**Background**

A maker of 2.5 t battery forklifts needs a mast control valve. The driver works three hand levers: lift and lower, mast tilt, and an attachment. A fixed pump supplies 60 L/min and runs only while a function needs it. We machine and assemble hydraulic valves, 3,000 of this one a year.

**Goals**

- Begin limiting pressure at no less than 160 bar, and stay under 220 bar at full pump flow.
- Hold a raised load with no more than 5 mL/min of leakage.
- Lower, or tilt forward, only while the truck's controller allows it. Lower by hand with a dead battery.
- Let no more than 90 L/min out of the lift cylinder at 100 bar.
- Keep the mast from running ahead of the pump when it tilts forward.
- Report raising, lowering, tilt forward, tilt back and attachment, each before its port opens.
- Need no more than 210 N at any lever link, and return to neutral when released.

**Constraints**

- Room under the cowl: 260 mm across the levers' row, 400 mm along the links, 180 mm high, loose leads excluded. Mass up to 20 kg.
- Three M10 bolts from below, at the corners of a right triangle with sides of 104 and 98 mm.
- Links with forks for 9 mm tongues and 6 mm pins. A rough driver can put 1,000 N into a link.
- 37 degree flare hoses: 7/8-14 for pump and lift, 9/16-18 for the other four. The return hose has a 25.4 mm bore.
- Two 48 V outputs of 20 W each, which may sag to 40 V. Oil ISO VG 32, from 0 to 80 °C.
- Electric parts must be changeable with the valve in the truck.
- Works cost below 400 euros.
- Our machining centres have three axes, so every slanted cut needs its own fixture. Assembly is by hand.

The designer's answer:

**What the valve has to stand**

The pump is fixed at 60 L/min, so in neutral its oil needs an easy way back to tank. I choose an open-centre spool valve: the oil runs through the middle of all three spools until one is moved to feed a cylinder. I set the relief to 180 bar and aim for 200 bar at full flow, so 200 bar is the load case for everything that holds pressure, save the tilt cylinders' rod side. If the pump pushes them forward while that side is locked, the ratio of their areas raises its pressure above the pump's. The buyer must still give that ratio; the tilt lock, block and solenoid must then be worked out with it, or get a relief of their own. The second load case is the rough driver's 1,000 N on a link.

I take 16 mm spools with 10 mm necks. The ring between them is π/4 × (16² − 10²) = 122 mm², and 60 L/min passes it at 8.2 m/s. The stroke is 6 mm each way.

**A spool cannot hold a load**

The spools run in honed bores with 0.02 mm of clearance on diameter. At 100 bar, with oil of 7 mPa·s at 80 °C, a 6 mm land leaks π × 16 × 0.01³ × 10 / (12 × 7×10⁻⁹ × 6) ≈ 1,000 mm³/s, or 60 mL/min. The brief allows 5. So lift and tilt each get a hardened poppet on a metal seat between spool and port.

That poppet also gives the controller its say. Pulling an 11 mm seat open directly against 200 bar would take 95 mm² × 20 MPa = 1.9 kN, far beyond a 20 W coil. Instead, load pressure behind the poppet holds it shut, and the solenoid only lifts a needle off a 0.7 mm pilot hole. That takes 7.7 N, plus 2.5 N from its spring. The coil draws 0.33 A at 48 V, which is 16 W. I estimate its pull at 23 N, and at 13 N when hot at 40 V, still to be tested. Without current the needle closes and the load stays up. For a dead battery, a screw in the lift block drains the same chamber by hand, and a cross pin stops it after 1.5 turns.

**Where the solenoids can go**

A block and its solenoid stand 100 mm off the body. On top they would reach 94 + 100 = 194 mm, over the 180 mm allowed. On the side they would make the 219 mm stack 319 mm wide, against 260. On the front, beside the spools' spring ends, the whole valve is about 350 mm long with the tilt spool out, and that fits. The links and switches take the rear.

**One casting or several**

One casting for all three spools would save a joint. But each function needs a load check, and the tilt check would then lie deep inside the casting. I split the stack after the tilt spool, so that its bore opens on the joint face and a straight cutter reaches the seat. The result is a body with inlet, lift and tilt, a 34 mm attachment section, and an end cover.

Four M10 rods hold them. At the body joint, the sealed areas under pump pressure add up to 975 mm², so 200 bar parts the joint with 19.5 kN. Rods tightened to 40 Nm clamp with about 80 kN.

The galleries bend round each other, so body and section are sand cast round cores, in GJL-300 iron. Cored edges are too rough to time a spool, so each gallery gets a milled recess 8 mm wide. Every hole stands square to a face, for the three-axis machines. As solid boxes, body and section alone would weigh 18 kg, so hollows in the body's top and underside take iron away.

**Timing by notches**

The spools are turned from 16MnCr5, case hardened and ground. Milled notches open a port at 1.5 mm of stroke, and the full neck follows at 3.5 mm. The centre's lands shut at 2.5 mm and its notches at 5 mm, so speed builds up gradually.

Lowering is different: the lift spool's tank neck never reaches the port, and all the oil leaves through two notches of 6.8 mm² each. At 100 bar that is 0.6 × 13.6 mm² × 152 m/s, or 74 L/min.

For forward tilt, the returning oil passes a 5 mm piston inside the tilt spool. Its spring starts at 7.1 N and ends at 16 N, so 4 to 8 bar on the feeding side must hold it open. If the mast runs ahead, that pressure falls and the piston closes.

The centring spring sits between two hat-shaped seats, which meet after 6 mm and form the stop in both directions. It gives 83 N at the start and 111 N at the stop. A stiffer one with 184 N at the stop would, with 58 N of flow force in lowering, bring the link to 242 N before friction, over the 210 N allowed. So I take thin wire, 2 mm, and a long spring that is pressed together by 18 mm at rest.

**Relief**

A direct relief on a 9.5 mm seat would need a spring of 71 mm² × 18 MPa = 1.3 kN. With a pilot cone on a 2 mm hole, 57 N is enough. The pilot spring, at 10.6 N/mm and compressed 4.7 mm, starts at about 158 bar. One turn of the adjuster adds about 34 bar, so two thirds of a turn gives 180. After one full turn the adjuster lands on the pilot seat, at about 192 bar. With the 20 bar I expect on top at full flow that makes 212, so the stop must be tested against the 220 allowed, and set lower if it fails. The whole relief is a cartridge, built apart from the casting and set against a gauge on the finished valve.

**Blocks, covers and price**

The two solenoid blocks hold load pressure, so I forge them in 6061-T6, which leaves no pores to leak. The attachment's spring cover holds no pressure, and there a die casting is cheaper. The end cover turns the oil round through drilled holes, so it needs no core. Brackets are laser cut and bent, small round parts are turned from bar. Switches, fittings, plugs, seals, screws and connectors are bought.

**Telling the controller**

Rollers ride on ramps cut into the spools. Two plunger switches report raising and attachment. Three small ones report lowering and the two tilt directions. Every roller has moved 0.8 mm when its port opens. Both wires of each electric part run to a connector. The two coil plugs are keyed differently, because crossed plugs would open the wrong lock.

**Order of assembly**

1. Fit the body's check and plugs, then rods, section and cover.
2. Screw in the relief cartridge.
3. Slide in the spools from the rear, then seals, glands, brackets and switches.
4. From the front, fit the counterbalance piston, spring packs and lock poppets, then blocks and cap.
5. Screw in the finished solenoids. The flange covers part of one screw head on the lift block and of two on the tilt block, so this comes after the blocks.
6. Add fittings and link pins, and wire the switches last.

**Check against the brief**

- Start of relief, 160 bar or more: met, set to 180.
- Under 220 bar at 60 L/min: to be tested; I expect 200.
- Leakage of 5 mL/min: to be tested.
- Lowering and forward tilt only with current: to be tested; the coil's pull at 40 V, 13 N against 10 N, is the thinnest margin.
- Lowering by hand: met. The screw opens a 2.5 mm seat, and only a 0.5 mm hole refills the chamber, so the poppet lifts and the lever lowers the load.
- Lowering flow: 74 L/min by calculation, met. It varies with the load; evening it out needs a regulator at the lift cylinder.
- Mast not ahead of the pump: to be tested, especially in cold oil.
- Signals before the ports open: to be tested, as the switches' own trip points decide.
- Link force of 210 N or less: to be tested; the spring takes 111 N at the stop, and seal friction and flow forces come on top. In lowering, the usual estimate of the flow force is 2 × 0.6 × 13.6 mm² × 10 MPa × cos 69° = 58 N, which makes 169 N and leaves 41 N for friction. Friction and flow forces still have to be measured.
- Return to neutral: to be tested; the spring pushes back with 83 N or more against friction, flow forces and the truck's linkage.
- 1,000 N on a link: met. The M6 spool screw sees 50 MPa, where class 12.9 yields at 1,080, and the tilt spool's drilled neck 30 MPa, or some 90 at the holes' edges, where 16MnCr5 yields above 400.
- Room: 231 × 350 × 154 mm of 260 × 400 × 180, met. Mass: about 18 kg of 20, met.
- Mounting, links and hose ends: met, with M10 threads 104 and 98 mm apart, 9 mm tongues, 6 mm pins, two 7/8-14 and four 9/16-18 flares, and a 25.4 mm stub.
- Coil power: 16 W, met.
- Oil from 0 to 80 °C: to be tested at both ends, for the locks' opening and the spools' return.
- Electric parts changeable in the truck: to be tested under the cowl. One M4 screw in the pole's end holds can and coil. They slide off by themselves once the plug is parted, the tie on the can and the one between the two coil leads are cut, and that screw is out; nose, tube and pole stay sealed in the block. A solenoid also unscrews whole with a hook spanner, but only once the cylinders are unloaded: done under load, that sprays hot oil and lets the load sink. The switch for tilting back sits inside the zinc switch housing, which must come off first.
- Works cost: not costed; quotes for 3,000 a year must show it below 400 euros before release. The die-cast cap, the coreless cover and the shared poppet and solenoid for both locks serve it.

Two limits remain. A stalled cylinder turns 20 kW into heat at the relief, so the driver cannot stay there. The truck's controller must measure the oil's temperature and stop the pump before it passes 80 °C. Spools are matched to their bores and cannot be swapped. The connector housings must also be matched to the truck's series before ordering.

The pump's cut-off belongs to the truck and isn't in the model that follows. Until the truck has it, it holds up the valve's release.

design.py (build123d, millimetres) builds the pieces and their assembly, and ends with product, the parts list, where each made piece names the folder of its shop programs. Its other words: bodies: what moves as one, the first standing still; joins: how the copies of a body hold; joints: a tree, each at 0 in the pose drawn; holds_by: the pair that keeps a setting, or hand, or load; stops: copies that meet at the end of a range; followers: pushed along until they touch; springs: their two ends; order: each copy with the way it comes from, and how far; show: about six seconds of the product at work; part_of: the larger machine; in_place: wound, tied or threaded where it sits; yearly: how many are made in a year; spec: the ratings, loads, sizes and flows of such a product; harnesses: wires and cables with their ends, holds and runs, cut to length. Part 1 of 3:

FILE: design.py
"""Three-spool open-centre mast control valve of a battery forklift: lift, tilt and attachment."""
from functools import cache
from math import copysign, radians, sqrt, tan

from build123d import *


# ---- The iron stack: x along the stack, y along the spools, ports up
LENGTH, BODY_W, SECTION_W = 140, 158, 34
TOP, SECTION_TOP, BELLY, SECTION_LOW = 94, 92, 4, 2.5
COVER_X, COVER_W, COVER_PLATE, COVER_END = BODY_W + SECTION_W, 27, 18, 6
MID = LENGTH / 2
STOCK, DRAFT, DIE_STOCK = 2.5, 1.5, 0.6
LIFT_X, TILT_X, AUX_X, SPOOL_Z = 68, 138, BODY_W + SECTION_W / 2, 48
LOCK = (4, 26)  # lock poppet and solenoid, from their spool
LOCK_Z = SPOOL_Z + LOCK[1]
RELIEF_X, FEED_Z = 108, 23
RODS = [(MID - 23, 81), (MID + 23, 81), (MID + 42, 13), (MID - 42, 13)]
ROD_L, ROD_IN, NUT_SEAT = 78, 16, 2
INLET, LIFT_PORT, RETURN = (27, 89), (35, 21), (100, 72)
TILT_PORTS, AUX_PORTS = [(112, 34), (TILT_X, 114)], [MID - 49, MID + 49]
CHECK_Z, NOTCH_Y, SPOT, LINE_PLUG = 76, 114, 0.5, (24, 73)
MOUNTS = [(12, 20), (12, 118), (116, 20)]  # M10 in the feet
PLATE_AT, PLATE, RIVET_PITCH = (102, 113), (40, 20, 0.5), 35
ELBOWS = {  # stud, locknut and body across flats, height, height of the flare, its thread, its reach
    "Lift elbow": ("G3/8", 22, 27, 40, 27.5, 22.2, 38), "Short elbow": ("G1/4", 17, 19, 32, 22, 14.3, 28),
    "Tall elbow": ("G1/4", 17, 19, 62, 52, 14.3, 26)}
KNEE = Pos(0, 0, 34) * Rot(-45, 0, 0)  # of the inlet elbow

# ---- Galleries along a bore: tank, port, bridge, open centre in and out, bridge, port, tank
T1, A, P1, C1, C2, P2, B, T2 = GALLERIES = [MID + y for y in (-52, -38, -24, -7, 7, 24, 38, 52)]
LIFT_GALLERIES = [T1, A, P1, C1, C2, T2]
GALLERY_W, RING_D, RECESS_D = 8, 22, 19.5  # a milled recess gives each cored gallery its two control edges

# ---- Spools: z runs from the body's front face toward the eye
BORE, SPOOL_D, NECK_D, CAM_D, STROKE = 16, 15.98, 10, 12, 6
# The ports open by notches at 1.5 of stroke and all round at 3.5. The centre's lands shut at 2.5 and its notches at 5,
# so that at 60 L/min a load of 100 bar goes from rest to full speed over 2 of stroke
NECKS = [(13, 24.5), (39.5, 51), (64.5, 75.5), (89, 100.5), (115.5, 127)]
NOTCHES = [A - 8, A + 8, *NECKS[2], B - 8, B + 8]  # the centres of their round ends
TANK_NECK = (13, 20)  # never reaches port A: the forks sink through two notches, at 75 L/min at 100 bar
LIFT_NECKS = [TANK_NECK, NECKS[1], (58, NECKS[2][1])]  # the centre stays open while lowering
BALANCE_AT, BALANCE_W, BALANCE_D = (29.5, 34, 54, 80, 85, 105.5, 110), 0.7, 15
NOTCH_D, NOTCH_FLOOR = 5, 6.5
# The small rollers start ROLLER_LEAD down their ramps, so that every roller has moved 0.8 when a port opens
ROLLER_Y, TILT_ROLLERS, RAMP, ROLLER_LEAD = 170, (181, 199), 3.5, 1
LIFT_WAIST = (ROLLER_Y - 5 - STROKE, ROLLER_Y + 5)  # only raising presses the pump's switch
TONGUE_T, TONGUE_L, EYE_BACK, PIN_D, SPLIT_PIN_AT = 9, 18, 9, 6, 16
PIN_PLAY = SPLIT_PIN_AT - 0.77 - TONGUE_T  # the fork of the truck's link takes it up
SPOOLS = {  # necks, notches, cam waist, tip
    "Lift spool": (LIFT_NECKS, [*NOTCHES[:2], NOTCHES[3]], LIFT_WAIST, 202),
    "Tilt spool": ([TANK_NECK, *NECKS[1:]], NOTCHES[1:], (TILT_ROLLERS[0] - ROLLER_LEAD, TILT_ROLLERS[1] + ROLLER_LEAD), 233),
    "Attachment spool": (NECKS, NOTCHES, (ROLLER_Y - 5, ROLLER_Y + 5), 202)}
PACK, SEAT_D, SEAT_FLANGE, SEAT_FLOOR = 23, 24.6, 1.5, 2  # centring spring pack
SEAT_L = (PACK - STROKE) / 2
SUNK = 0.2  # a seal plate lies this far under the face, so that it never holds its block off
TAIL = SUNK + SEAT_FLOOR - SEAT_L
GLAND_D, GLAND_BOSS, GLAND_H, SHEET, SEAL_W = 28, 25, 6, 2, 2.7
GLAND_SEAT = SHEET + SUNK
# Oil leaves the tilt cylinders' rod side only through the tilt spool, past a sprung piston that 4 to 8 bar
# on the feeding side must hold open, so the mast cannot run ahead of the pump
PISTON_BORE, PISTON_LIFT, PISTON_Z, PISTON_END, SCREW_TIP = 5, 4, 18, 40, TAIL + 11
PISTON_PORTS, PISTON_PORT_D, PISTON_PILOT = (18.5, 25.25), 2.5, (38.75, 0.8)
PISTON_VENT = PISTON_Z - PISTON_LIFT  # drains the spring's room into the tank neck over the whole lift

# ---- What is screwed to the front and rear faces: x, y from the spool's axis, z off the face
BLOCK_H, BLOCK_EAR, BLOCK_SEAT, CAP_FLANGE = 32, 26.5, 25.5, 7
PARTING, FORGE_DRAFT, FORGE_STOCK = 13, 3, 1
# Each block's third screw stands across the lock from its first, behind the solenoid
BLOCK_SCREWS = {x: [(-14, 35), (-7, -22), third] for x, third in ((LIFT_X, (25, 17)), (TILT_X, (15, 10.5)))}
BLOCK_OUTLINES = {x: [(-22.5, 43.5), (-22.5, 28), (-16.5, 21), (-16.5, -14), (-15, -29.5), (2, -29.5), (18, -23), *ear, (21, 43.5)]
                  for x, ear in ((LIFT_X, [(18, 2), (32.5, 10), (32.5, 23), (21, 29)]), (TILT_X, [(18, -6), (21, 5)]))}
BLOCK_PAD = [(-13.5, 22), (-13.5, -17), (0, -25), (15, -20), (15, 22)]
BLOCK_LUG = [(-8, 4), (-21, -3), (-21, -12), (-8, -20)]
DOWELS, DOWEL_D, DOWEL_L, DOWEL_OUT = [(-10, 17), (11, -17)], 4, 10, 4  # they line the solenoid up with its poppet
REBATE_X, REBATE = BODY_W - TILT_X - 0.5, 1  # the tilt block and the carrier bear on the body alone
END_SCREWS = [(9.5, 19.5), (-9.5, -19.5)]
NEEDLE_X, NEEDLE_Z, NEEDLE_TOP, NEEDLE_BOSS, DRAIN_Y = 14, PARTING, 50, 22, 13
# The lowering screw shuts on a steel seat. A pin across its waist stops it after 1.5 turns, its O-ring still in the bore
NEEDLE_DEPTH, NEEDLE_THREAD, NEEDLE_SEAT_D, NEEDLE_SEAT_L, NEEDLE_HOLE = 29, 9.5, 6.5, 4.5, 2.5
KEEPER, KEEPER_D, KEEPER_L = (NEEDLE_X + 3.1, NEEDLE_TOP - 12.5), 2, 20
HOUSING_L, HOUSING_WALL, HOUSING_SLOT = 54, 3, 19
HOUSING_SCREWS = [(14, 23), (-14, -23), (18, 10)]
HOUSING_OUTLINE = [(-21.5, -31), (12, -31), (12, -16), (25.5, 0), (25.5, 17), (21, 31), (7, 31), (2, 18), (-17, 16),
                   (-17, -12), (-21.5, -17)]  # it leaves room for a socket on the relief
HOUSING_ROOMS = [  # each screw runs in a channel, whose walls carry its clamping force to the carrier
    [(-6, -28.5), (6, -28.5), (6, -18.5), (23.5, 2.5), (13.5, 2.5), (13.5, 14.5), (-14.5, 13.5), (-14.5, -15.5), (-6, -15.5)],
    [(5, 5.8), (22.5, 5.8), (22.5, 14.5), (5, 14.5)], [(5, 18.8), (22, 18.8), (19.3, 27.3), (8.3, 27.3)],
    [(-18.3, -27.3), (0, -27.3), (0, -18.7), (-18.3, -18.7)]]
BRACKET_W, BRACKET_FOOT, BRACKET_H, BRACKET_L, BEND_R = 30, 26, 32, 42, 2
GLAND_HOLE, BUSH_HOLE, M6_CLEAR, CLINCH_HOLE = GLAND_BOSS + 0.6, 12.3, 6.6, 4.2
CARRIER_X, CARRIER_LOW, CARRIER_LEG, CARRIER_TOP, CARRIER_STEP, CARRIER_L = -5, -45, -33, -12, 27, 73
APRON = [(CARRIER_X + BEND_R + SHEET, CARRIER_LOW), (11, CARRIER_LOW), (11, -14), (CARRIER_X + BEND_R + SHEET, -14)]
LIFT_LEG, LIFT_STEP, LIFT_LEG_L = -19, 23, 37  # the like upright of the lift bracket
LIFT_CORNER = [(-BRACKET_FOOT, -6), (-BRACKET_FOOT, -BRACKET_W / 2), (-17, -BRACKET_W / 2)]  # gives way to it in the flat
MINI, MINI_TOP, MINI_ROLLER, MINI_ROLLER_D, MINI_HOLES = (10, 28, 16), -14, 5, 5, (-19, -37)  # the small direction switches
# Two direction switches stand on the tilt spool's carrier, and a third under the lift spool reports lowering
MINI_Z = [TILT_ROLLERS[0] - MINI_ROLLER - LENGTH, TILT_ROLLERS[1] + MINI_ROLLER - LENGTH]
LOWERING_ROLLER = LIFT_WAIST[1] - ROLLER_LEAD
LOWERING_Z = LOWERING_ROLLER - MINI_ROLLER - LENGTH
ROLLER_DROP = MINI_ROLLER_D / 2 - sqrt(MINI_ROLLER_D ** 2 / 4 - ROLLER_LEAD ** 2)

# ---- Poppets, solenoids and relief
# Load pressure holds a lock poppet shut until the plunger lifts its needle off the pilot hole; the poppet then follows it.
# The needle runs in the poppet, and its tip never leaves the funnel round that hole. A coil is fed only to lower or tilt forward.
# A regulator that evens the lowering speed out over all loads is left to the lift cylinder
POPPET_BORE, POPPET_SEAT, POPPET_DEPTH, POCKET, VENT_Z = 15, 11, 24, 19, -17  # depths from the bore's mouth
POPPET_NECK, CHECK_LIFT, LOCK_LIFT = 12, 3, 2
CHECK_VENT, LOCK_ORIFICE, PILOT_HOLE, STEM_D, FUNNEL_D = 2, 0.5, 0.7, 6, 4
CAN_D, CAN_BORE, CAN_L, CAN_LIP, CAN_ROUND = 34, 31, 66, 27, 3
NOSE_FLANGE, COIL_Z, YOKE_Z, YOKE_T, POLE_Z = 5.5, 10.5, 61.5, 3, 36
HOOK_W, HOOK_AT = 5, 15  # two grooves in the flange take a DIN 1810 hook spanner 34-36
AIR_GAP, PULL, STOP_D, STOP_L = 2.6, 2.3, 3, 20  # a non-magnetic pin stops the plunger short of the pole
TUBE_D, TUBE_BORE, TUBE_END = 15, 12, 50
# The conical pole pulls with 23 N, or 13 N hot at 40 V; the needle at 200 bar and its spring take 10 N
POLE_MOUTH, POLE_POCKET, POLE_SLOPE, SPRING_HOLE, SPRING_FLOOR = 11, 10, tan(radians(30)), 5, 62.5
PLUNGER_D, PLUNGER_FLAT, PLUNGER_TIP = 11.8, 5, 6
PLUNGER_L = BLOCK_H + POLE_Z + (POLE_MOUTH - PLUNGER_TIP) / 2 / POLE_SLOPE - AIR_GAP
NEEDLE_L = POCKET + (FUNNEL_D - PILOT_HOLE) / 2
BOBBIN_D, BOBBIN_CORE, BOBBIN_FLANGE, BOBBIN_ROUND, LEAD_X, LEAD_D = 30.6, 17.4, 1.5, 0.4, 10.5, 6
RELIEF_HEAD, RELIEF_AF, RELIEF_NOSE, RELIEF_SEAT, RELIEF_LIFT, MAIN_SEAT = 10, 25, -58, -47, 3, 9.5
PILOT_Z, PILOT_T, PILOT_SUNK, PILOT_LIFT, CONE_COLLAR, ADJUSTER_POCKET, ADJUSTER_L = -31, 14, 2, 2.5, 11, 26, 39
CONE_Z, ADJUSTER_Z = PILOT_Z + PILOT_T - PILOT_SUNK, PILOT_Z + PILOT_T + 1
SPRINGS = {  # wire, outside, active coils, free and fitted length
    "Centring spring": (2, 23.6, 3.5, 38, PACK - 2 * SEAT_FLANGE),  # 83 N at rest, 111 N at the stop
    "Check spring": (0.7, 8, 8, 26, POCKET),
    "Plunger spring": (0.5, 4.5, 14, 19, BLOCK_H + POLE_Z + POLE_POCKET - SPRING_FLOOR),
    "Relief spring": (0.8, 6.5, 7, 18, 13),
    "Counterbalance spring": (0.6, 4.5, 10, 16.5, PISTON_Z - SCREW_TIP),
    "Pilot spring": (1.2, 7.5, 8, 22.7, ADJUSTER_Z + ADJUSTER_POCKET - CONE_Z - CONE_COLLAR)}

# ---- What ends and holds the wiring
# In a room under the yoke, each end of a winding is wrapped round a pin and soldered there to its lead
COIL_END, PAD_H, COIL_PIN_D, COIL_PIN_L, COIL_PIN_PITCH = YOKE_Z - 7, 2.5, 1, 6, 3
COIL_PINS = [(LEAD_X, side * COIL_PIN_PITCH / 2) for side in (-1, 1)]
KEY_W, KEY_T, KEY_Y = 4, 1.1, 14  # a finger of the bobbin stands in a notch of the yoke, and keeps the pins under the grommet
GROMMET_L, GROMMET_BORE, SLEEVE_D, CAN_TIE_Z = 5, 5, 5.3, CAN_L - 14
TERMINAL_Z, LUG_T, TERMINALS = 31, 0.8, {"com": 18, "no": 0, "nc": -18}  # a plunger switch's M4 screws; "nc" stays empty
MINI_LEAD = (2, -38, MINI[2] / 2)  # where its two potted wires leave a direction switch
CONTACT_PITCH, CONTACT_D = 4.5, 1.6
# A stay is a cranked arm of a switch bracket. The harness is tied to it, so that no pull or shaking reaches the terminals
ARM_W, STAY_Z, STAY_KNEE, TIE_BACK, TIE_NOTCH_W, TIE_NECK = 12, 17, 25, 6, 5, 9
LIFT_STAY = (-1, 26, 56)  # its side, how far it rises off the flange, how far it reaches
AUX_STAY = (1, 42, 42)
TAB_ROOT, TAB_Z, TAB_TIP = -41, sum(MINI_Z) / 2, 28  # a like arm of the switch carrier holds the direction switches' leads
TIE_SLOT, TAB_TIE_PITCH = 2.5, 6.5  # a slot parts it into two bridges, one for each sleeve
TAB_PATH = [(CARRIER_X - SHEET / 2, TAB_ROOT), (CARRIER_X - SHEET / 2, CARRIER_LOW), (TAB_TIP, CARRIER_LOW)]
# What each cable tie goes round: (x, diameter)
CAN_BUNDLE = [((CAN_D + SLEEVE_D) / 2, SLEEVE_D), (0, CAN_D)]
LEAD_BUNDLE = [(side * SLEEVE_D / 2, SLEEVE_D + 0.1) for side in (-1, 1)]

# ---- Holes. Each is a list of steps from its mouth inward: (how it is cut, diameter, depth[, pitch]).
# A "lead" is a cone from that depth down to the next diameter, and ends in its angle
WAYS = {"+X": (1, 0, 0), "-X": (-1, 0, 0), "+Y": (0, 1, 0), "-Y": (0, -1, 0), "+Z": (0, 0, 1), "-Z": (0, 0, -1)}
POINT, LEAD = tan(radians(20)), tan(radians(60))  # depth for each mm of radius: a 140 degree drill, a 60 degree cone
PIPE = {  # ISO 228 threads in ISO 1179-1 ports: major diameter, pitch, tap drill, stud length, flat seat
    "G1/8": (9.73, 0.907, 8.8, 8, 15), "G1/4": (13.16, 1.337, 11.8, 12, 24), "G3/8": (16.66, 1.337, 15.25, 12, 28),
    "G1/2": (20.96, 1.814, 19, 14, 32), "G3/4": (26.44, 1.814, 24.5, 16, 38)}


def port(size, *beyond, sunk=SPOT):
    d, pitch, core, stud, seat = PIPE[size]
    depth = sunk + stud + round(1.5 * pitch + 0.2, 1)
    return [("flat", seat, sunk)] * bool(sunk) + [("tap", d, depth, pitch), ("drill", core, depth + 3), *beyond]


def poppet_bore(start=0, reach=8):
    seat = start + POPPET_DEPTH
    return [("ream", POPPET_BORE, seat - 3), ("flat", POPPET_BORE - 0.25, seat),
            ("ream", POPPET_SEAT, seat + reach - 1), ("drill", POPPET_SEAT - 0.2, seat + reach)]


def spool_bore(x):
    steps = [("flat", GLAND_D, GLAND_SEAT), ("bore", 19.3, GLAND_SEAT + SEAL_W), ("hone", BORE, MID + 2)]
    return [("-Y", (x, 0, SPOOL_Z), steps), ("+Y", (x, LENGTH, SPOOL_Z), steps)]


M6 = [("tap", 6, 11, 1), ("drill", 5, 13.5)]
SHORT_M6 = [("tap", 6, 9.5, 1), ("drill", 5, 11)]  # over the rear tank gallery
LONG_M6 = [("tap", 6, 12.5, 1), ("drill", 5, 14)]
M10 = [("tap", 10, 18.5, 1.5), ("drill", 8.5, 22)]
# For the ISO 6149 O-ring 17.3 x 2.2, with a stud of 11 and a lead-in of 30 degrees in place of the 15 degree cone
M20 = [("lead", 22.2, 0, 60), ("flat", 21.25, 2.8), ("tap", 20, 13.5, 1.5)]
RELIEF_CAVITY = [*M20[:2], ("tap", 20, 16, 1.5), ("drill", 18.5, 19), ("flat", 18, 49), ("lead", 17.5, 49, 60), ("ream", 16, 58.5),
                 ("drill", 15.5, 60), ("drill", 11, 70)]
FACE_SEAL = ("flat", 20, 1.5)  # takes an O-ring 16 x 2
POPPET_SEAL = 21  # what covers a poppet's bore has a groove with both walls, for an O-ring 17 x 2
PLUGS = [  # piece, thread, face, place, depth of its seat, the drilling behind it
    ("Check plug", "G1/2", "-X", (0, P1, CHECK_Z), 0, poppet_bore(PIPE["G1/2"][3])),
    ("Gauge plug", "G1/8", "-X", (0, 68, 80), 0, [("drill", 6.6, 46)]),
    ("Hex plug", "G3/8", "-Y", (38, 0, 17), 0, [("drill", 11, C1)]),
    ("Socket plug", "G3/8", "-Y", (LINE_PLUG[0], 0, LINE_PLUG[1]), SPOT, []),
    ("Small plug", "G1/4", "-Y", (40, 0, 45), 5, []),
    ("Small plug", "G1/4", "+Y", (25, NOTCH_Y + 1, 72), 3, [("drill", 8.5, 25)])]
COVER_PLUGS = [("Socket plug", "G3/8", "-Y", (12.5, COVER_END, SPOOL_Z), 0, [("drill", 15, 117)]),
               ("Small plug", "G1/4", "+X", (COVER_W, 112, SPOOL_Z), 1.5, [])]


def plug_holes(plugs):
    return [(face, at, port(size, *beyond, sunk=sunk)) for _, size, face, at, sunk, beyond in plugs]


BODY_JOINT = [*[((y, SPOOL_Z), [("drill", 11, 10.5)]) for y in (T1, C1, T2)], ((MID, FEED_Z), [("drill", 11, 12)])]
SECTION_JOINT = [((y, SPOOL_Z), [("drill", 11, 7.5)]) for y in (T1, C2, T2)]
SECTION_GROOVE, COVER_GROOVE, BLOCK_GROOVE = ("-X", (-SECTION_W / 2, P1, FEED_Z)), ("-X", (0, MID, FEED_Z)), ("-Z", (*LOCK, 0))
RIVETS = [(PLATE_AT[0] + side * RIVET_PITCH / 2, PLATE_AT[1]) for side in (-1, 1)]
BODY_HOLES = [
    *spool_bore(LIFT_X), *spool_bore(TILT_X), *plug_holes(PLUGS),
    ("+Z", (*INLET, TOP), port("G1/2", ("drill", 15, 26))), ("+Z", (*LIFT_PORT, TOP), port("G3/8")),
    ("+Z", (*RETURN, TOP), port("G3/4", ("drill", 19, 30))), *[("+Z", (*at, TOP), port("G1/4")) for at in TILT_PORTS],
    *[("+Z", (*at, TOP), [("drill", 2.5, 6)]) for at in RIVETS], *[("-Z", (*at, 0), M10) for at in MOUNTS],
    *[("-Y", (x + LOCK[0], 0, LOCK_Z), poppet_bore()) for x in (LIFT_X, TILT_X)],
    *[("-Y", (x + u, 0, SPOOL_Z + v), M6) for x in (LIFT_X, TILT_X) for u, v in BLOCK_SCREWS[x]],
    *[("-Y", (x + u, 0, SPOOL_Z + v), [("ream", DOWEL_D - 0.01, DOWEL_L - DOWEL_OUT), ("drill", DOWEL_D - 0.2, 7)])
      for x in (LIFT_X, TILT_X) for u, v in DOWELS],
    ("-Y", (LIFT_X + NEEDLE_X, 0, SPOOL_Z + DRAIN_Y), [("flat", 7.5, 1.15), ("drill", 3, 20)]),
    *[("+Y", (LIFT_X + v, LENGTH, SPOOL_Z + u), SHORT_M6) for u, v in END_SCREWS],
    *[("+Y", (TILT_X - u, LENGTH, SPOOL_Z + v), LONG_M6) for u, v in HOUSING_SCREWS],
    ("+Y", (RELIEF_X, LENGTH, FEED_Z), RELIEF_CAVITY), ("+X", (BODY_W, P1, FEED_Z), poppet_bore()),
    *[("+X", (BODY_W, *at), [FACE_SEAL, *steps]) for at, steps in BODY_JOINT],
    *[("+X", (BODY_W, *at), M10) for at in RODS]]
SECTION_HOLES = [
    *spool_bore(0), *[("+Z", (0, y, SECTION_TOP), port("G1/4")) for y in AUX_PORTS],
    *[("-Y", (u, 0, SPOOL_Z + v), M6) for u, v in END_SCREWS],
    *[("+Y", (-u, LENGTH, SPOOL_Z + v), SHORT_M6) for u, v in END_SCREWS],
    *[("-X", (-SECTION_W / 2, y, SPOOL_Z), [("drill", 11, 7.5)]) for y in (T1, C1, T2)],
    *[("+X", (SECTION_W / 2, *at), [FACE_SEAL, *steps]) for at, steps in SECTION_JOINT],
    ("+X", (SECTION_W / 2, MID, FEED_Z), poppet_bore(reach=14)),
    *[("+X", (SECTION_W / 2, *at), [("drill", 11, SECTION_W + 0.5)]) for at in RODS]]
COVER_HOLES = [*plug_holes(COVER_PLUGS), *[("-X", (0, y, SPOOL_Z), [("drill", 11, 11)]) for y in (T1 + 2, C2, T2)],
               *[("-X", (0, *at), [("drill", 11, COVER_PLATE + 0.5)]) for at in RODS],
               *[("+X", (COVER_PLATE, *at), [("flat", 28, NUT_SEAT)]) for at in RODS]]
SPRING_ROOM = ("-Z", (0, 0, 0), [("flat", 25.5, PACK - SUNK), ("flat", 19, PACK + STROKE - 0.5)])
NEEDLE_HOLES = [("+Y", (NEEDLE_X, NEEDLE_TOP, NEEDLE_Z),
                 [("tap", 10, NEEDLE_THREAD + 1.5, 1), ("flat", 9, 14), ("lead", 7.8, 14, 60), ("ream", 7, 22), ("flat", 6.8, NEEDLE_DEPTH),
                  ("ream", NEEDLE_SEAT_D, NEEDLE_DEPTH + NEEDLE_SEAT_L - 0.5), ("flat", 6.4, NEEDLE_DEPTH + NEEDLE_SEAT_L),
                  ("drill", 4, NEEDLE_TOP - DRAIN_Y)]),
                ("-Z", (NEEDLE_X, DRAIN_Y, 0), [("drill", 3, NEEDLE_Z)]),
                ("-Z", (*KEEPER, 0), [("drill", KEEPER_D, NEEDLE_Z)]), ("+Z", (*KEEPER, BLOCK_EAR), [("drill", KEEPER_D, 12.5)])]
BLOCK_HOLES = {x: [
    SPRING_ROOM, ("+Z", (*LOCK, BLOCK_H), [*M20, ("drill", 18.5, 16), ("drill", 15, 24), ("drill", 13, BLOCK_H + 0.5)]),
    *[("-Z", (*at, 0), [("drill", M6_CLEAR, BLOCK_EAR + 3)]) for at in screws],
    *[("+Z", (*at, BLOCK_H), [("flat", 11, BLOCK_H - BLOCK_SEAT)]) for at in screws],
    *[("-Z", (*at, 0), [("ream", DOWEL_D + 0.03, DOWEL_OUT + 1), ("drill", DOWEL_D - 0.2, DOWEL_OUT + 2)]) for at in DOWELS],
    *NEEDLE_HOLES * (x == LIFT_X)] for x, screws in BLOCK_SCREWS.items()}
CAP_HOLES = [SPRING_ROOM, *[("-Z", (*at, 0), [("drill", M6_CLEAR, CAP_FLANGE + 0.5)]) for at in END_SCREWS]]
HOUSING_HOLES = [("+Z", (*at, HOUSING_L), [("drill", M6_CLEAR, HOUSING_WALL + 2)]) for at in HOUSING_SCREWS]
CARRIER_HOLES, LIFT_LEG_HOLES = [[("+X", (CARRIER_X, y, z), [("drill", CLINCH_HOLE, SHEET)]) for y in MINI_HOLES for z in heights]
                                 for heights in (MINI_Z, [LOWERING_Z])]
SPOOL_THREAD = [("tap", 6, 13, 1), ("drill", 5, 16)]
PISTON_ROOM = ("-Z", (0, 0, TAIL), [("lead", PISTON_BORE, PISTON_END - TAIL, 118)])  # the piston rests in the drill's point
PISTON_HOLES = [*[(face, Vector(WAYS[face]) * (d / 2) + (0, 0, z), [("drill", PISTON_PORT_D, d + 1)])
                  for z, d in zip(PISTON_PORTS, (NECK_D, BORE)) for face in ("+X", "+Y")],
                ("+X", (NOTCH_FLOOR, 0, PISTON_PILOT[0]), [("drill", PISTON_PILOT[1], 4.5)]),
                ("+X", (NECK_D / 2, 0, PISTON_VENT), [("drill", PISTON_PILOT[1], 3)])]
CHECK_POCKET = [("flat", 9, POCKET - CHECK_LIFT)]
LOCK_POCKET = [("flat", STEM_D + 0.5, POCKET - LOCK_LIFT), ("lead", FUNNEL_D, POCKET - LOCK_LIFT, 90)]
PLUNGER_BORE = [("flat", SPRING_HOLE, PLUNGER_L - SPRING_FLOOR)]
STOP_DEPTH = SPRING_FLOOR + PULL + STOP_L - BLOCK_H - POLE_Z
POLE_BORE = [("flat", SPRING_HOLE, POLE_POCKET), ("ream", STOP_D - 0.02, STOP_DEPTH - 0.5), ("flat", STOP_D - 0.1, STOP_DEPTH)]
POLE_THREAD = ("+Z", (0, 0, YOKE_Z), [("tap", 4, 5.5, 0.7), ("drill", 3.3, 6.5)])  # for the screw that holds can and coil
RELIEF_BORE = [("tap", 14, 9.5, 1), ("flat", 13, 11.5), ("lead", 13, 11.5, 60), ("ream", 12.5, 24), ("flat", 12.3, 27),
               ("tap", 12, 34, 1), ("flat", 11, 35.5), ("lead", 11, 35.5, 60),
               ("ream", 10, RELIEF_HEAD - RELIEF_SEAT - 1), ("ream", MAIN_SEAT, RELIEF_HEAD - RELIEF_NOSE + 1)]
SEAT_GROOVE = (RELIEF_SEAT, RELIEF_SEAT + 2.5, 12.5)  # from, to, diameter
RELIEF_WINDOWS = [("+X", (8, 0, RELIEF_SEAT + 3), [("drill", 5, 17)]), ("+Y", (0, 8, RELIEF_SEAT + 3), [("drill", 5, 17)]),
                  ("+X", (8, 0, ADJUSTER_Z + 0.5), [("drill", 2.5, 17)])]

# ---- Cored passages: (axis, from, to, width, path across that axis)


def gallery(y, width, *path):
    return "Y", y - GALLERY_W / 2, y + GALLERY_W / 2, width, path


LIFT, TILT, FEED = (LIFT_X, SPOOL_Z), (TILT_X, SPOOL_Z), (RELIEF_X, FEED_Z)
SUPPLY, TANK, BRIDGE, TILT_LINE = (48, 74), (98, 61), (126, 68), (TILT_PORTS[0][0], 75)
RISER_Y = T1 + 3.5  # the front tank passage rises behind the lift block's third screw
BODY_CORE = [
    *[gallery(y, RING_D, LIFT) for y in LIFT_GALLERIES], *[gallery(y, RING_D, TILT) for y in GALLERIES],
    # pump oil: to the lift check, the open centre, the relief and the other two checks
    gallery(INLET[1], 16, (25, 70), (47, 72)), ("Y", P1 - 4, INLET[1], 14, [SUPPLY]),
    gallery(C1, 13, SUPPLY, (48, 48), LIFT), gallery(C1, 12, (48, 48), (38, 18), FEED),
    ("Y", P1, MID, 11, [FEED]), gallery(P1, 12, FEED, (124, FEED_Z)), gallery(MID, 12, FEED, (146, FEED_Z)),
    gallery(C2, 12, (LIFT_X, 42), (TILT_X, 42)),
    # from the checks to the bridges
    ("X", 28, 35.5, 20, [(P1, CHECK_Z)]), gallery(P1, 10, (30, 64), (32, 54)), gallery(P1, 12, (32, 54), LIFT),
    ("X", 136, 144, 20, [(P1, FEED_Z)]), gallery(P1, 10, (140, 35), TILT),
    *[gallery(y, 12, TILT, BRIDGE) for y in (P1, P2)], ("Y", P1, P2, 11, [BRIDGE]),
    # from the spools through the locks to the ports
    *[gallery(A, 14, (x, SPOOL_Z), (x + LOCK[0], LOCK_Z)) for x in (LIFT_X, TILT_X)],
    *[gallery(T1, 20, (x + LOCK[0], LOCK_Z + 1)) for x in (LIFT_X, TILT_X)],
    gallery(T1, 12, LINE_PLUG, (36, 73), (48, 68), (56, 68), (71, 75)),
    gallery(T1, 10, TILT_LINE, (118, 69), (126, 69), (141, 75)), ("Y", T1, 39, 11, [TILT_LINE]),
    gallery(B, 12, TILT, (TILT_X, 75)), ("Y", B, 119, 11, [(TILT_X, 75)]),
    # back to tank
    gallery(T1, 14, (40, 45), (TILT_X, 45)), gallery(T2, 14, (LIFT_X, 45), (TILT_X, 45)),
    *[gallery(y, 15, (TANK[0], 45), TANK) for y in (RISER_Y, T2)], ("Y", RISER_Y, T2, 14, [TANK]), gallery(RISER_Y, 8, TANK, (84, 60)),
    ("Y", 92, 127.5, RING_D + 1, [FEED]), gallery(T2, 16, FEED, (RELIEF_X, 42))]
SECTION_CORE = [
    *[gallery(y, RING_D, (0, SPOOL_Z)) for y in GALLERIES], *[gallery(y, 12, (0, SPOOL_Z), (0, 73)) for y in (A, B)],
    ("Y", AUX_PORTS[0] - 5, A, 11, [(0, 73)]), ("Y", B, AUX_PORTS[1] + 5, 11, [(0, 73)]),
    *[gallery(y, 12, (0, SPOOL_Z), (0, 26)) for y in (P1, P2)],
    ("X", -5, 3, 12, [(P1 + 3, 25), (P2 - 3, 25)]), ("X", -5, 3, 19, [(MID, FEED_Z - 1)])]

# ---- Outlines of the turned pieces, (radius, z) with z rising; grooves are (from, to, root diameter)
SEAT_OUT = [(SEAT_D / 2, 0), (SEAT_D / 2, SEAT_FLANGE), (9.5, SEAT_FLANGE), (9.5, SEAT_L)]
SEAT_BORE = [("flat", 16.5, SEAT_L - SEAT_FLOOR), ("drill", 8.3, SEAT_L + 1)]
GLAND_OUT = [(GLAND_D / 2 - 0.1, -GLAND_SEAT), (GLAND_D / 2 - 0.1, 0), (GLAND_BOSS / 2, 0), (GLAND_BOSS / 2, GLAND_H - 0.6),
             (GLAND_BOSS / 2 - 0.6, GLAND_H)]
GLAND_BORE = [("bore", 22, 4), ("drill", 16.25, GLAND_H + SHEET + 1)]
M20_STUD, M20_NECK = [(9, -11), (10, -10), (10, 0)], (-3, 0, 17.6)
# The can slides off its seat with the coil, while the nose stays sealed in the block
NOSE_OUT = [*M20_STUD, (CAN_D / 2, 0), (CAN_D / 2, NOSE_FLANGE), (CAN_BORE / 2 - 0.05, NOSE_FLANGE),
            (CAN_BORE / 2 - 0.05, COIL_Z - 1), (CAN_BORE / 2 - 0.3, COIL_Z)]
NOSE_BORE = [("bore", TUBE_D + 0.05, COIL_Z - NOSE_FLANGE), ("drill", 12.2, 22)]
POLE_OUT = [(TUBE_BORE / 2 - 0.03, POLE_Z), (TUBE_BORE / 2 - 0.03, TUBE_END), (TUBE_D / 2, TUBE_END), (TUBE_D / 2, YOKE_Z)]
PLUNGER_OUT = [*[(r, (r - PILOT_HOLE / 2) * LEAD - NEEDLE_L) for r in (0.15, STEM_D / 2)], (STEM_D / 2, 0), (PLUNGER_D / 2, 0),
               (PLUNGER_D / 2, PLUNGER_L - (PLUNGER_D - PLUNGER_TIP) / 2 / POLE_SLOPE), (PLUNGER_TIP / 2, PLUNGER_L)]
SLEEVE_OUT = [(7.4, RELIEF_NOSE), (7.97, RELIEF_NOSE + 1.5), (7.97, M20_STUD[0][1]), *M20_STUD]
SLEEVE_HEAD = [(14.5, 0), (14.5, RELIEF_HEAD - 1.5), (12, RELIEF_HEAD)]
SLEEVE_GROOVES = [(RELIEF_NOSE + 3, RELIEF_NOSE + 5, 13.6), M20_NECK]
MAIN_OUT = [(4, 4 - MAIN_SEAT / 2), (4.985, 4.985 - MAIN_SEAT / 2), (4.985, PILOT_Z - RELIEF_SEAT - RELIEF_LIFT)]
MAIN_BORE = [("flat", 7, 10), ("drill", 0.6, 14.5)]
PILOT_SHOULDER = RELIEF_HEAD - RELIEF_BORE[7][2] - PILOT_Z  # the pilot seat is screwed down onto the sleeve's cone
PILOT_SEAT_OUT = [(4.6, 0), (4.96, 0.7), (4.96, PILOT_SHOULDER - 0.54 * LEAD), (5.35, PILOT_SHOULDER - 0.15 * LEAD), (5.35, 8.5),
                  (6, 9.2), (6, PILOT_T)]
PILOT_SEAT_GROOVE, PILOT_SEAT_BORE, PILOT_SEAT_SLOT = (1.5, 3.5, 7.6), [("flat", 6, PILOT_SUNK), ("drill", 2, PILOT_T + 1)], (1.5, 1.5)
CONE_OUT = [(0.3, -1.4), (2.5, 3), (3.85, 3), (3.85, CONE_COLLAR), (2.3, CONE_COLLAR),
            (2.3, ADJUSTER_Z + ADJUSTER_POCKET - CONE_Z - PILOT_LIFT)]
ADJUSTER_OUT = [(5.5, 0), (5.5, 4), (6.21, 5), (6.21, 19), (7, 19.8), (7, ADJUSTER_L - 1), (6, ADJUSTER_L)]
ADJUSTER_GROOVE, ADJUSTER_BORE, ADJUSTER_SLOT = (6.5, 8.5, 10.1), [("flat", 8, ADJUSTER_POCKET)], (1.5, 2.5)
NEEDLE_OUT = [*[(r, (r - NEEDLE_HOLE / 2) * LEAD - NEEDLE_DEPTH) for r in (0.6, 2.5)], (2.5, -21), (3.47, -19.5),
              (3.47, -NEEDLE_THREAD), (4.4, -NEEDLE_THREAD), (5, 0.5 - NEEDLE_THREAD), (5, 14), (4.75, 14.5), (4.75, 16.5), (4.25, 17)]
NEEDLE_GROOVE, NEEDLE_WAIST, NEEDLE_NECK, NEEDLE_AF = (-18.5, -16.5, 4.6), (-15, -NEEDLE_THREAD, 4), (7.5, 14, 6), 8
NEEDLE_SEAT_OUT = [(NEEDLE_SEAT_D / 2 - 0.15, -NEEDLE_SEAT_L), (NEEDLE_SEAT_D / 2 + 0.02, 0.8 - NEEDLE_SEAT_L), (NEEDLE_SEAT_D / 2 + 0.02, 0)]
NEEDLE_SEAT_BORE = [("ream", NEEDLE_HOLE, NEEDLE_SEAT_L + 0.5), ("drill", NEEDLE_HOLE - 0.1, NEEDLE_SEAT_L + 2)]
PISTON_NECK = (PISTON_PORTS[0] - PISTON_PORT_D / 2 + PISTON_LIFT, PISTON_PORTS[1] + PISTON_PORT_D / 2 + PISTON_LIFT, 2.5)
PISTON_OUT = [(1.5, SCREW_TIP + PISTON_LIFT), (1.5, PISTON_Z), (PISTON_BORE / 2 - 0.01, PISTON_Z),
              (PISTON_BORE / 2 - 0.01, PISTON_END - 2.5), (1.5, PISTON_END - 2.5), (1.5, PISTON_END + 0.6), (0.5, PISTON_END + 1.2)]


# ---- Features that several pieces share
def turned(outline, grooves=()):
    """A solid of revolution about Z, closed to the axis at both ends of its outline."""
    with BuildPart() as piece:
        with BuildSketch(Plane.XZ):
            Polygon(*dict.fromkeys([(0, outline[0][1]), *outline, (0, outline[-1][1])]), align=None)
            for start, end, root in grooves:
                with Locations((root / 2, start)):
                    Rectangle(root, end - start, align=Align.MIN, mode=Mode.SUBTRACT)
        revolve(axis=Axis.Z)
    return piece.part


def on(face, at, out=0):
    """A place on a face, with z pointing out of it and, on upright faces, y up."""
    across = {"+X": "+Y", "-X": "-Y", "+Y": "-X"}.get(face, "+X")
    return Plane(at, WAYS[across], WAYS[face]).offset(out).location


def hole(steps):
    outline, depth = [], 0
    for (how, d, end, *more), (_, below, *_) in zip(steps, [*steps[1:], ("", 0)]):
        outline += [(d / 2, -depth), (d / 2, -end)]
        depth = end + (d - below) / 2 * (1 / tan(radians(more[0] / 2)) if how == "lead" else POINT * (how == "drill"))
    return turned([*outline, (0, -depth)][::-1])


def drill(holes):
    """Cuts stepped holes into the piece that is being built."""
    add([on(face, at) * hole(steps) for face, at, steps in holes], mode=Mode.SUBTRACT)


def prism(outline, z0, z1, corner=0, taper=0, edge=0):
    with BuildPart() as piece:
        with BuildSketch(Plane.XY.offset(z0)) as sketch:
            Polygon(*outline, align=None)
            if corner:
                fillet(sketch.vertices(), corner)
        extrude(amount=z1 - z0)
        if taper:
            draft(piece.faces().filter_by(Axis.Z, reverse=True), Plane.XY.offset(z0), taper)
        if edge:
            fillet(piece.edges().group_by(Axis.Z)[-1], edge)
    return piece.part


def rectangle(x0, y0, x1, y1):
    return [(x0, y0), (x1, y0), (x1, y1), (x0, y1)]


def both_sides(half):
    return [*[(MID + y, z) for y, z in half], *[(MID - y, z) for y, z in half[::-1]]]


def hexagon(af, z0, z1, chamfered=True):
    with BuildPart() as piece:
        with BuildSketch(Plane.XY.offset(z0)):
            RegularPolygon(af / 2, 6, major_radius=False)
        extrude(amount=z1 - z0)
        if chamfered:
            add(turned([(0.6 * af, z0), (0.6 * af, z1 - 0.07 * af), (0.48 * af, z1)]), mode=Mode.INTERSECT)
    return piece.part


def ring(outside, inside, z0, z1):
    with BuildPart() as piece:
        with BuildSketch(Plane.XY.offset(z0)):
            Circle(outside / 2)
            Circle(inside / 2, mode=Mode.SUBTRACT)
        extrude(amount=z1 - z0)
    return piece.part


def seal_groove(face, at):
    return on(face, at) * ring(POPPET_SEAL, POPPET_SEAL - 2 * SEAL_W, -FACE_SEAL[2], 0)


def recesses(x, galleries):
    return [on("+Y", (x, y, SPOOL_Z)) * turned([(RECESS_D / 2, -GALLERY_W / 2), (RECESS_D / 2, GALLERY_W / 2)]) for y in galleries]


def passages(runs):
    """The room that a sand core leaves."""
    solids = []
    for axis, start, end, width, path in runs:
        with BuildPart() as run:
            with BuildSketch(Plane.XZ.offset(-end) if axis == "Y" else Plane.YZ.offset(start)):
                if len(path) == 1:
                    with Locations(*path):
                        Circle(width / 2)
                for a, b in zip(path, path[1:]):
                    SlotCenterPoint((Vector(a) + Vector(b)) / 2, b, width)
            extrude(amount=end - start)
            rims = run.edges().group_by(Axis.Y if axis == "Y" else Axis.X)
            fillet(rims[0] + rims[-1], 2)
        solids.append(run.part)
    return solids[0] + solids[1:]


def hollow(outline, floor, up=True):
    """A drafted, round-cornered hollow that the sand leaves in the body's top or underside."""
    sand = prism(outline, -SPOOL_Z, 0, 6, 1, 3)
    return Pos(0, 0, floor) * (sand.mirror(Plane.XY) if up else sand)


# ---- Iron castings
@cache
def body_casting():
    plan = rectangle(-STOCK, -STOCK, BODY_W + STOCK, LENGTH + STOCK)
    with BuildPart() as shoulder:  # the sloping corner in front of the check plug
        for y, z in ((-5, 73), (10, 73), (25, 78), (40, 86), (55, 88), (70, 88), (85, 88)):
            with BuildSketch(Plane.XZ.offset(-y)):
                Polygon((-4, z), (26, z + 27), (-4, z + 27), align=None)
        loft()
    with BuildPart() as casting:  # parted on the spools' plane; the hollows leave the port pad and the feet standing
        add(prism(plan, SPOOL_Z, 2 * SPOOL_Z + STOCK, 10, 1))
        mirror(about=Plane.XY.offset(SPOOL_Z))
        split(bisect_by=Plane.XY.offset(TOP + STOCK), keep=Keep.BOTTOM)
        add(shoulder.part, mode=Mode.SUBTRACT)
        add([hollow([(-15, 79), (9, 79), (9, NOTCH_Y), (43, NOTCH_Y), (43, 155), (-15, 155)], 52),
             hollow([(47, 52), (77, 52), (77, 104), (66, 112), (66, 128), (175, 128), (175, 155), (30, 155), (30, 108),
                     (47, 108)], TOP - 5),
             hollow([(121, 50), (175, 50), (175, 100), (113, 100), (121, 84)], TOP - 4),
             hollow(rectangle(83, LENGTH - 3.5, 114, 155), 68),
             hollow([(-15, 42), (24, 42), (24, 76), (90, 76), (90, 155), (28, 155), (28, 100), (-15, 100)], 26, up=False),
             hollow(rectangle(53, 20, 95, 51), 28, up=False), hollow(rectangle(-15, -15, 25, 2.5), 31, up=False),
             hollow([(22, -15), (102, -15), (102, 40), (175, 40), (175, 99), (132, 99), (132, 155), (22, 155)], BELLY, False),
             hollow(rectangle(126, 125, 175, 155), 15, up=False)], mode=Mode.SUBTRACT)
    return casting.part


def make_body():
    with BuildPart() as body:
        add(body_casting())
        Box(BODY_W, LENGTH, TOP, align=Align.MIN, mode=Mode.INTERSECT)
        add(passages(BODY_CORE), mode=Mode.SUBTRACT)
        add(recesses(LIFT_X, LIFT_GALLERIES) + recesses(TILT_X, GALLERIES), mode=Mode.SUBTRACT)
        drill(BODY_HOLES)
    return body.part


def section_casting():
    half = [(27, 6), (32, SECTION_LOW), (53, SECTION_LOW), (55, 22), (MID + STOCK, 22), (MID + STOCK, 78), (64, 81),
            (63, SECTION_TOP + STOCK), (36, SECTION_TOP + STOCK), (32, 87), (27, 91.5), (19, 91.5), (11, 85)]
    with BuildPart() as casting:
        add(Plane.YZ * prism(both_sides(half), 0, SECTION_W / 2 + STOCK, 4, DRAFT))
        mirror(about=Plane.YZ)
    return casting.part


def make_section():
    with BuildPart() as section:
        add(section_casting())
        Box(SECTION_W, LENGTH, SECTION_TOP, align=(Align.CENTER, Align.MIN, Align.MIN), mode=Mode.INTERSECT)
        add(passages(SECTION_CORE), mode=Mode.SUBTRACT)
        add([*recesses(0, GALLERIES), seal_groove(*SECTION_GROOVE)], mode=Mode.SUBTRACT)
        drill(SECTION_HOLES)
    return section.part


def cover_casting():
    half = [(24, 8), (31, SECTION_LOW), (54, SECTION_LOW), (54, 40), (38, 62), (35, 92), (13, 92), (6, 83)]
    bar = rectangle(COVER_END - STOCK, SPOOL_Z - 16, LENGTH - COVER_END, SPOOL_Z + 16)
    with BuildPart() as casting:
        add(Plane.YZ * prism(both_sides(half), -STOCK, COVER_PLATE, 8, DRAFT, 2))
        add(Plane.YZ * prism(bar, -STOCK, COVER_W, 6, DRAFT, 2.5))
        fillet(casting.edges(Select.NEW).filter_by(Axis.Y).group_by(Axis.X)[-1], 2)
    return casting.part


def make_end_cover():
    with BuildPart() as cover:
        add(cover_casting())
        split(bisect_by=Plane.YZ)
        split(bisect_by=Plane.ZX.offset(COVER_END))
        add(seal_groove(*COVER_GROOVE), mode=Mode.SUBTRACT)
        drill(COVER_HOLES)
    return cover.part


# ---- The solenoid blocks hold load pressure, so they are pore-free forgings in place of resin-sealed castings
def forged(outline, top, corner, edge):
    """Drafted both ways from the parting."""
    lower = prism(outline, PARTING, 2 * PARTING + FORGE_STOCK, corner, FORGE_DRAFT)
    return prism(outline, PARTING, top, corner, FORGE_DRAFT, edge) + lower.mirror(Plane.XY.offset(PARTING))


def block_forging(x):
    boss = NEEDLE_BOSS / 2
    with BuildPart() as forging:
        add(forged(BLOCK_OUTLINES[x], BLOCK_EAR, 6, 1.5))
        add(forged(BLOCK_LUG, PARTING + 3, 3, 1.5))
        fillet(forging.edges(Select.NEW), 2)
        add(prism(BLOCK_PAD, BLOCK_EAR - 2, BLOCK_H + FORGE_STOCK, 5, FORGE_DRAFT, 2.5))
        with Locations(LOCK):
            add(turned([(16.2, BLOCK_EAR - 2), (15.7, BLOCK_H + FORGE_STOCK)]))
        if x == LIFT_X:  # the boss of the lowering screw
            add(on("+Y", (NEEDLE_X, NEEDLE_TOP, NEEDLE_Z)) * turned([(boss, -28), (boss, FORGE_STOCK), (0, 2 * FORGE_STOCK)]))
    return forging.part

def block(x):
    with BuildPart() as piece:
        add(block_forging(x))
        add(prism(rectangle(-50, -50, 50, NEEDLE_TOP), 0, BLOCK_H), mode=Mode.INTERSECT)
        add(seal_groove(*BLOCK_GROOVE), mode=Mode.SUBTRACT)
        drill(BLOCK_HOLES[x])
    return piece.part


def make_lift_block():
    return block(LIFT_X)


def make_tilt_block():
    with BuildPart() as piece:
        add(block(TILT_X))
        add(prism(rectangle(REBATE_X, -50, 50, 50), 0, REBATE), mode=Mode.SUBTRACT)
    return piece.part


# ---- Die castings
def cap_casting():
    with BuildPart() as casting:
        add(turned([(15.7, -DIE_STOCK), (15, BLOCK_H)]))
        fillet(casting.edges().group_by(Axis.Z)[-1], 4)
        add(prism([(-16, -26), (-3, -26), (17, -10), (17, 26), (3, 26), (-16, 3)], -DIE_STOCK, CAP_FLANGE, 6, DRAFT))
    return casting.part


def make_spring_cap():
    with BuildPart() as cap:
        add(cap_casting())
        split(bisect_by=Plane.XY)
        drill(CAP_HOLES)
    return cap.part


def housing_form():
    return prism(HOUSING_OUTLINE, 0, HOUSING_L, 6, 1, 1)


def housing_casting():
    with BuildPart() as casting:
        add(housing_form())
        add([prism(room, 0, HOUSING_L - HOUSING_WALL, 2.5, 0.5, 0.5) for room in HOUSING_ROOMS], mode=Mode.SUBTRACT)
        with BuildSketch():
            SlotCenterPoint((0, -20), (0, 0), HOUSING_SLOT)
        extrude(amount=HOUSING_L, taper=0.5, mode=Mode.SUBTRACT)
    return casting.part


def make_switch_housing():
    with BuildPart() as housing:
        add(housing_casting())
        drill(HOUSING_HOLES)
    return housing.part


# ---- Spools and their springs and seals
def spool_outline(name):
    _, _, (start, end), tip = SPOOLS[name]
    r, waist = SPOOL_D / 2, CAM_D / 2
    return [(r - 0.6, TAIL), (r, TAIL + 1.5), (r, start), (waist, start + RAMP), (waist, end - RAMP), (r, end),
            (r, tip - 2), (r - 2, tip)]


def spool_grooves(name):
    return [*[(*neck, NECK_D) for neck in SPOOLS[name][0]], *[(z, z + BALANCE_W, BALANCE_D) for z in BALANCE_AT]]


def spool_notches(name):
    """Each runs from the middle of the nearest neck to the centre of its round end."""
    middles = [sum(neck) / 2 for neck in SPOOLS[name][0]]
    return [(min(middles, key=lambda middle: abs(middle - z)), z) for z in SPOOLS[name][1]]


def spool(name, *holes):
    tip = SPOOLS[name][3]
    with BuildPart() as piece:  # turned lands and cam, then the eye's flats and the metering notches on both sides
        add(turned(spool_outline(name), spool_grooves(name)))
        for side in (-1, 1):
            with BuildSketch(Plane.YZ.offset(side * TONGUE_T / 2)):
                with Locations((0, tip)):
                    Rectangle(BORE, 2 * TONGUE_L)
            with BuildSketch(Plane.YZ.offset(side * NOTCH_FLOOR)):
                for start, end in spool_notches(name):
                    SlotCenterPoint((0, (start + end) / 2), (0, end), NOTCH_D)
            extrude(amount=side * BORE, mode=Mode.SUBTRACT)
        drill([("-Z", (0, 0, TAIL), SPOOL_THREAD), ("+X", (TONGUE_T / 2, 0, tip - EYE_BACK), [("drill", PIN_D + 0.2, 10)]), *holes])
    return piece.part


def make_lift_spool():
    return spool("Lift spool")


def make_tilt_spool():
    return spool("Tilt spool", PISTON_ROOM, *PISTON_HOLES)


def make_counterbalance_piston():
    return turned(PISTON_OUT, [PISTON_NECK])


def make_attachment_spool():
    return spool("Attachment spool")


def bored(outline, steps, holes=(), face="+Z"):
    """A turned piece with a stepped hole on its axis."""
    with BuildPart() as piece:
        add(turned(outline))
        drill([(face, (0, 0, outline[-(face == "+Z")][1]), steps), *holes])
    return piece.part


def make_spring(name):
    wire, outside, _, _, fitted = SPRINGS[name]
    return ring(outside, outside - 2 * wire, 0, fitted)


def make_spring_seat():
    return bored(SEAT_OUT, SEAT_BORE, face="-Z")


def make_seal_plate():
    return ring(GLAND_D - 0.3, BORE + 0.4, -SHEET, 0)


def make_gland():
    return bored(GLAND_OUT, GLAND_BORE)


def make_dust_cup():
    with BuildPart() as cup:
        add(turned([(14.3, 0), (14.5, 8), (17.5, 9), (17.5, 10.5)]))
        Hole(GLAND_BOSS / 2 - 0.4)
    return cup.part


# ---- Checks, locks and solenoids
def poppet_outline(lift):
    seat, neck, guide = POPPET_SEAT / 2, POPPET_NECK / 2, POPPET_BORE / 2 - 0.015
    return [(seat - 0.6, -POPPET_DEPTH - 0.6), (neck, neck - seat - POPPET_DEPTH), (neck, -15.5), (guide, -14), (guide, -lift)]


def poppet_vent(d):
    return [("+Y", (0, POPPET_NECK / 2, VENT_Z), [("drill", d, 3)])]


def make_check_poppet():
    return bored(poppet_outline(CHECK_LIFT), CHECK_POCKET, poppet_vent(CHECK_VENT))


def make_lock_poppet():
    return bored(poppet_outline(LOCK_LIFT), [*LOCK_POCKET, ("drill", PILOT_HOLE, POPPET_DEPTH)], poppet_vent(LOCK_ORIFICE))


def make_solenoid_nose():
    with BuildPart() as nose:
        add(turned(NOSE_OUT, [M20_NECK]))
        drill([("+Z", (0, 0, COIL_Z), NOSE_BORE)])
        with BuildSketch(), PolarLocations(CAN_D / 2, 2):
            SlotCenterToCenter(CAN_D - 2 * HOOK_AT, HOOK_W)
        extrude(amount=NOSE_FLANGE, mode=Mode.SUBTRACT)
    return nose.part


def make_solenoid_tube():
    return ring(TUBE_D, TUBE_BORE, NOSE_FLANGE, TUBE_END)


def make_pole():
    with BuildPart() as pole:
        add(bored(POLE_OUT, POLE_BORE, [POLE_THREAD], "-Z"))
        add(turned([(POLE_MOUTH / 2, POLE_Z), (0, POLE_Z + POLE_MOUTH / 2 / POLE_SLOPE)]), mode=Mode.SUBTRACT)
    return pole.part


def make_plunger():
    with BuildPart() as plunger:
        add(bored(PLUNGER_OUT, PLUNGER_BORE))
        split(bisect_by=Plane.YZ.offset(PLUNGER_FLAT), keep=Keep.BOTTOM)  # lets oil pass from end to end
    return plunger.part


def bobbin_bore():
    return turned([(7.85, COIL_Z), (7.6, (COIL_Z + YOKE_Z) / 2), (7.85, YOKE_Z)])


def make_bobbin():
    """Its neck keeps the room for the solder joints free, and carries the pad of their pins."""
    rim, core, root = BOBBIN_D / 2, BOBBIN_CORE / 2, BOBBIN_FLANGE - BOBBIN_ROUND
    with BuildPart() as bobbin:
        add(turned([(rim, COIL_Z), (rim, COIL_Z + 1), (core, COIL_Z + root), (core, COIL_END - root),
                    (rim, COIL_END - 1), (rim, COIL_END), (core + 0.3, COIL_END), (core + 0.1, YOKE_Z)]))
        fillet(bobbin.edges().filter_by(GeomType.CIRCLE).group_by(SortBy.RADIUS)[0], BOBBIN_ROUND)
        add(prism(rectangle(0, -COIL_PIN_PITCH, LEAD_X + 1.5, COIL_PIN_PITCH), COIL_END, COIL_END + PAD_H, 1, 1))
        fillet(bobbin.faces().filter_by_position(Axis.Z, COIL_END - 0.1, COIL_END + 0.1)[0].inner_wires()[0].edges(), BOBBIN_ROUND)
        add(prism(rectangle(-KEY_W / 2, KEY_Y, KEY_W / 2, KEY_Y + KEY_T), COIL_END, YOKE_Z + 2, 0.3, 0.5))
        add(bobbin_bore(), mode=Mode.SUBTRACT)
        drill([("+Z", (*at, COIL_END + PAD_H), [("flat", COIL_PIN_D - 0.06, PAD_H)]) for at in COIL_PINS])
        with Locations((-rim, 0, COIL_END)):  # the winding's ends pass this slot, and go round the neck, one each way
            Box(11.5, 3, 2 * BOBBIN_FLANGE, mode=Mode.SUBTRACT)
    return bobbin.part


def make_winding():
    return ring(BOBBIN_D - 0.6, BOBBIN_CORE, COIL_Z + BOBBIN_FLANGE, COIL_END - BOBBIN_FLANGE)


def make_yoke():
    with BuildPart() as yoke:
        with BuildSketch():
            Circle(CAN_BORE / 2 - 0.1)
            Circle(2.25, mode=Mode.SUBTRACT)
            with Locations((LEAD_X, 0)):
                Circle(LEAD_D / 2, mode=Mode.SUBTRACT)
            with Locations((0, KEY_Y - 0.1)):
                RectangleRounded(KEY_W + 0.2, KEY_W, 0.3, align=(Align.CENTER, Align.MIN), mode=Mode.SUBTRACT)
        extrude(amount=YOKE_T)
    return yoke.part


def make_solenoid_can():
    with BuildPart() as can:
        add(turned([(CAN_D / 2, NOSE_FLANGE), (CAN_D / 2, CAN_L)]))
        fillet(can.edges().sort_by(Axis.Z)[-1], CAN_ROUND)
        drill([("-Z", (0, 0, 0), [("bore", CAN_BORE, YOKE_Z + YOKE_T), ("bore", CAN_LIP, CAN_L)])])
    return can.part
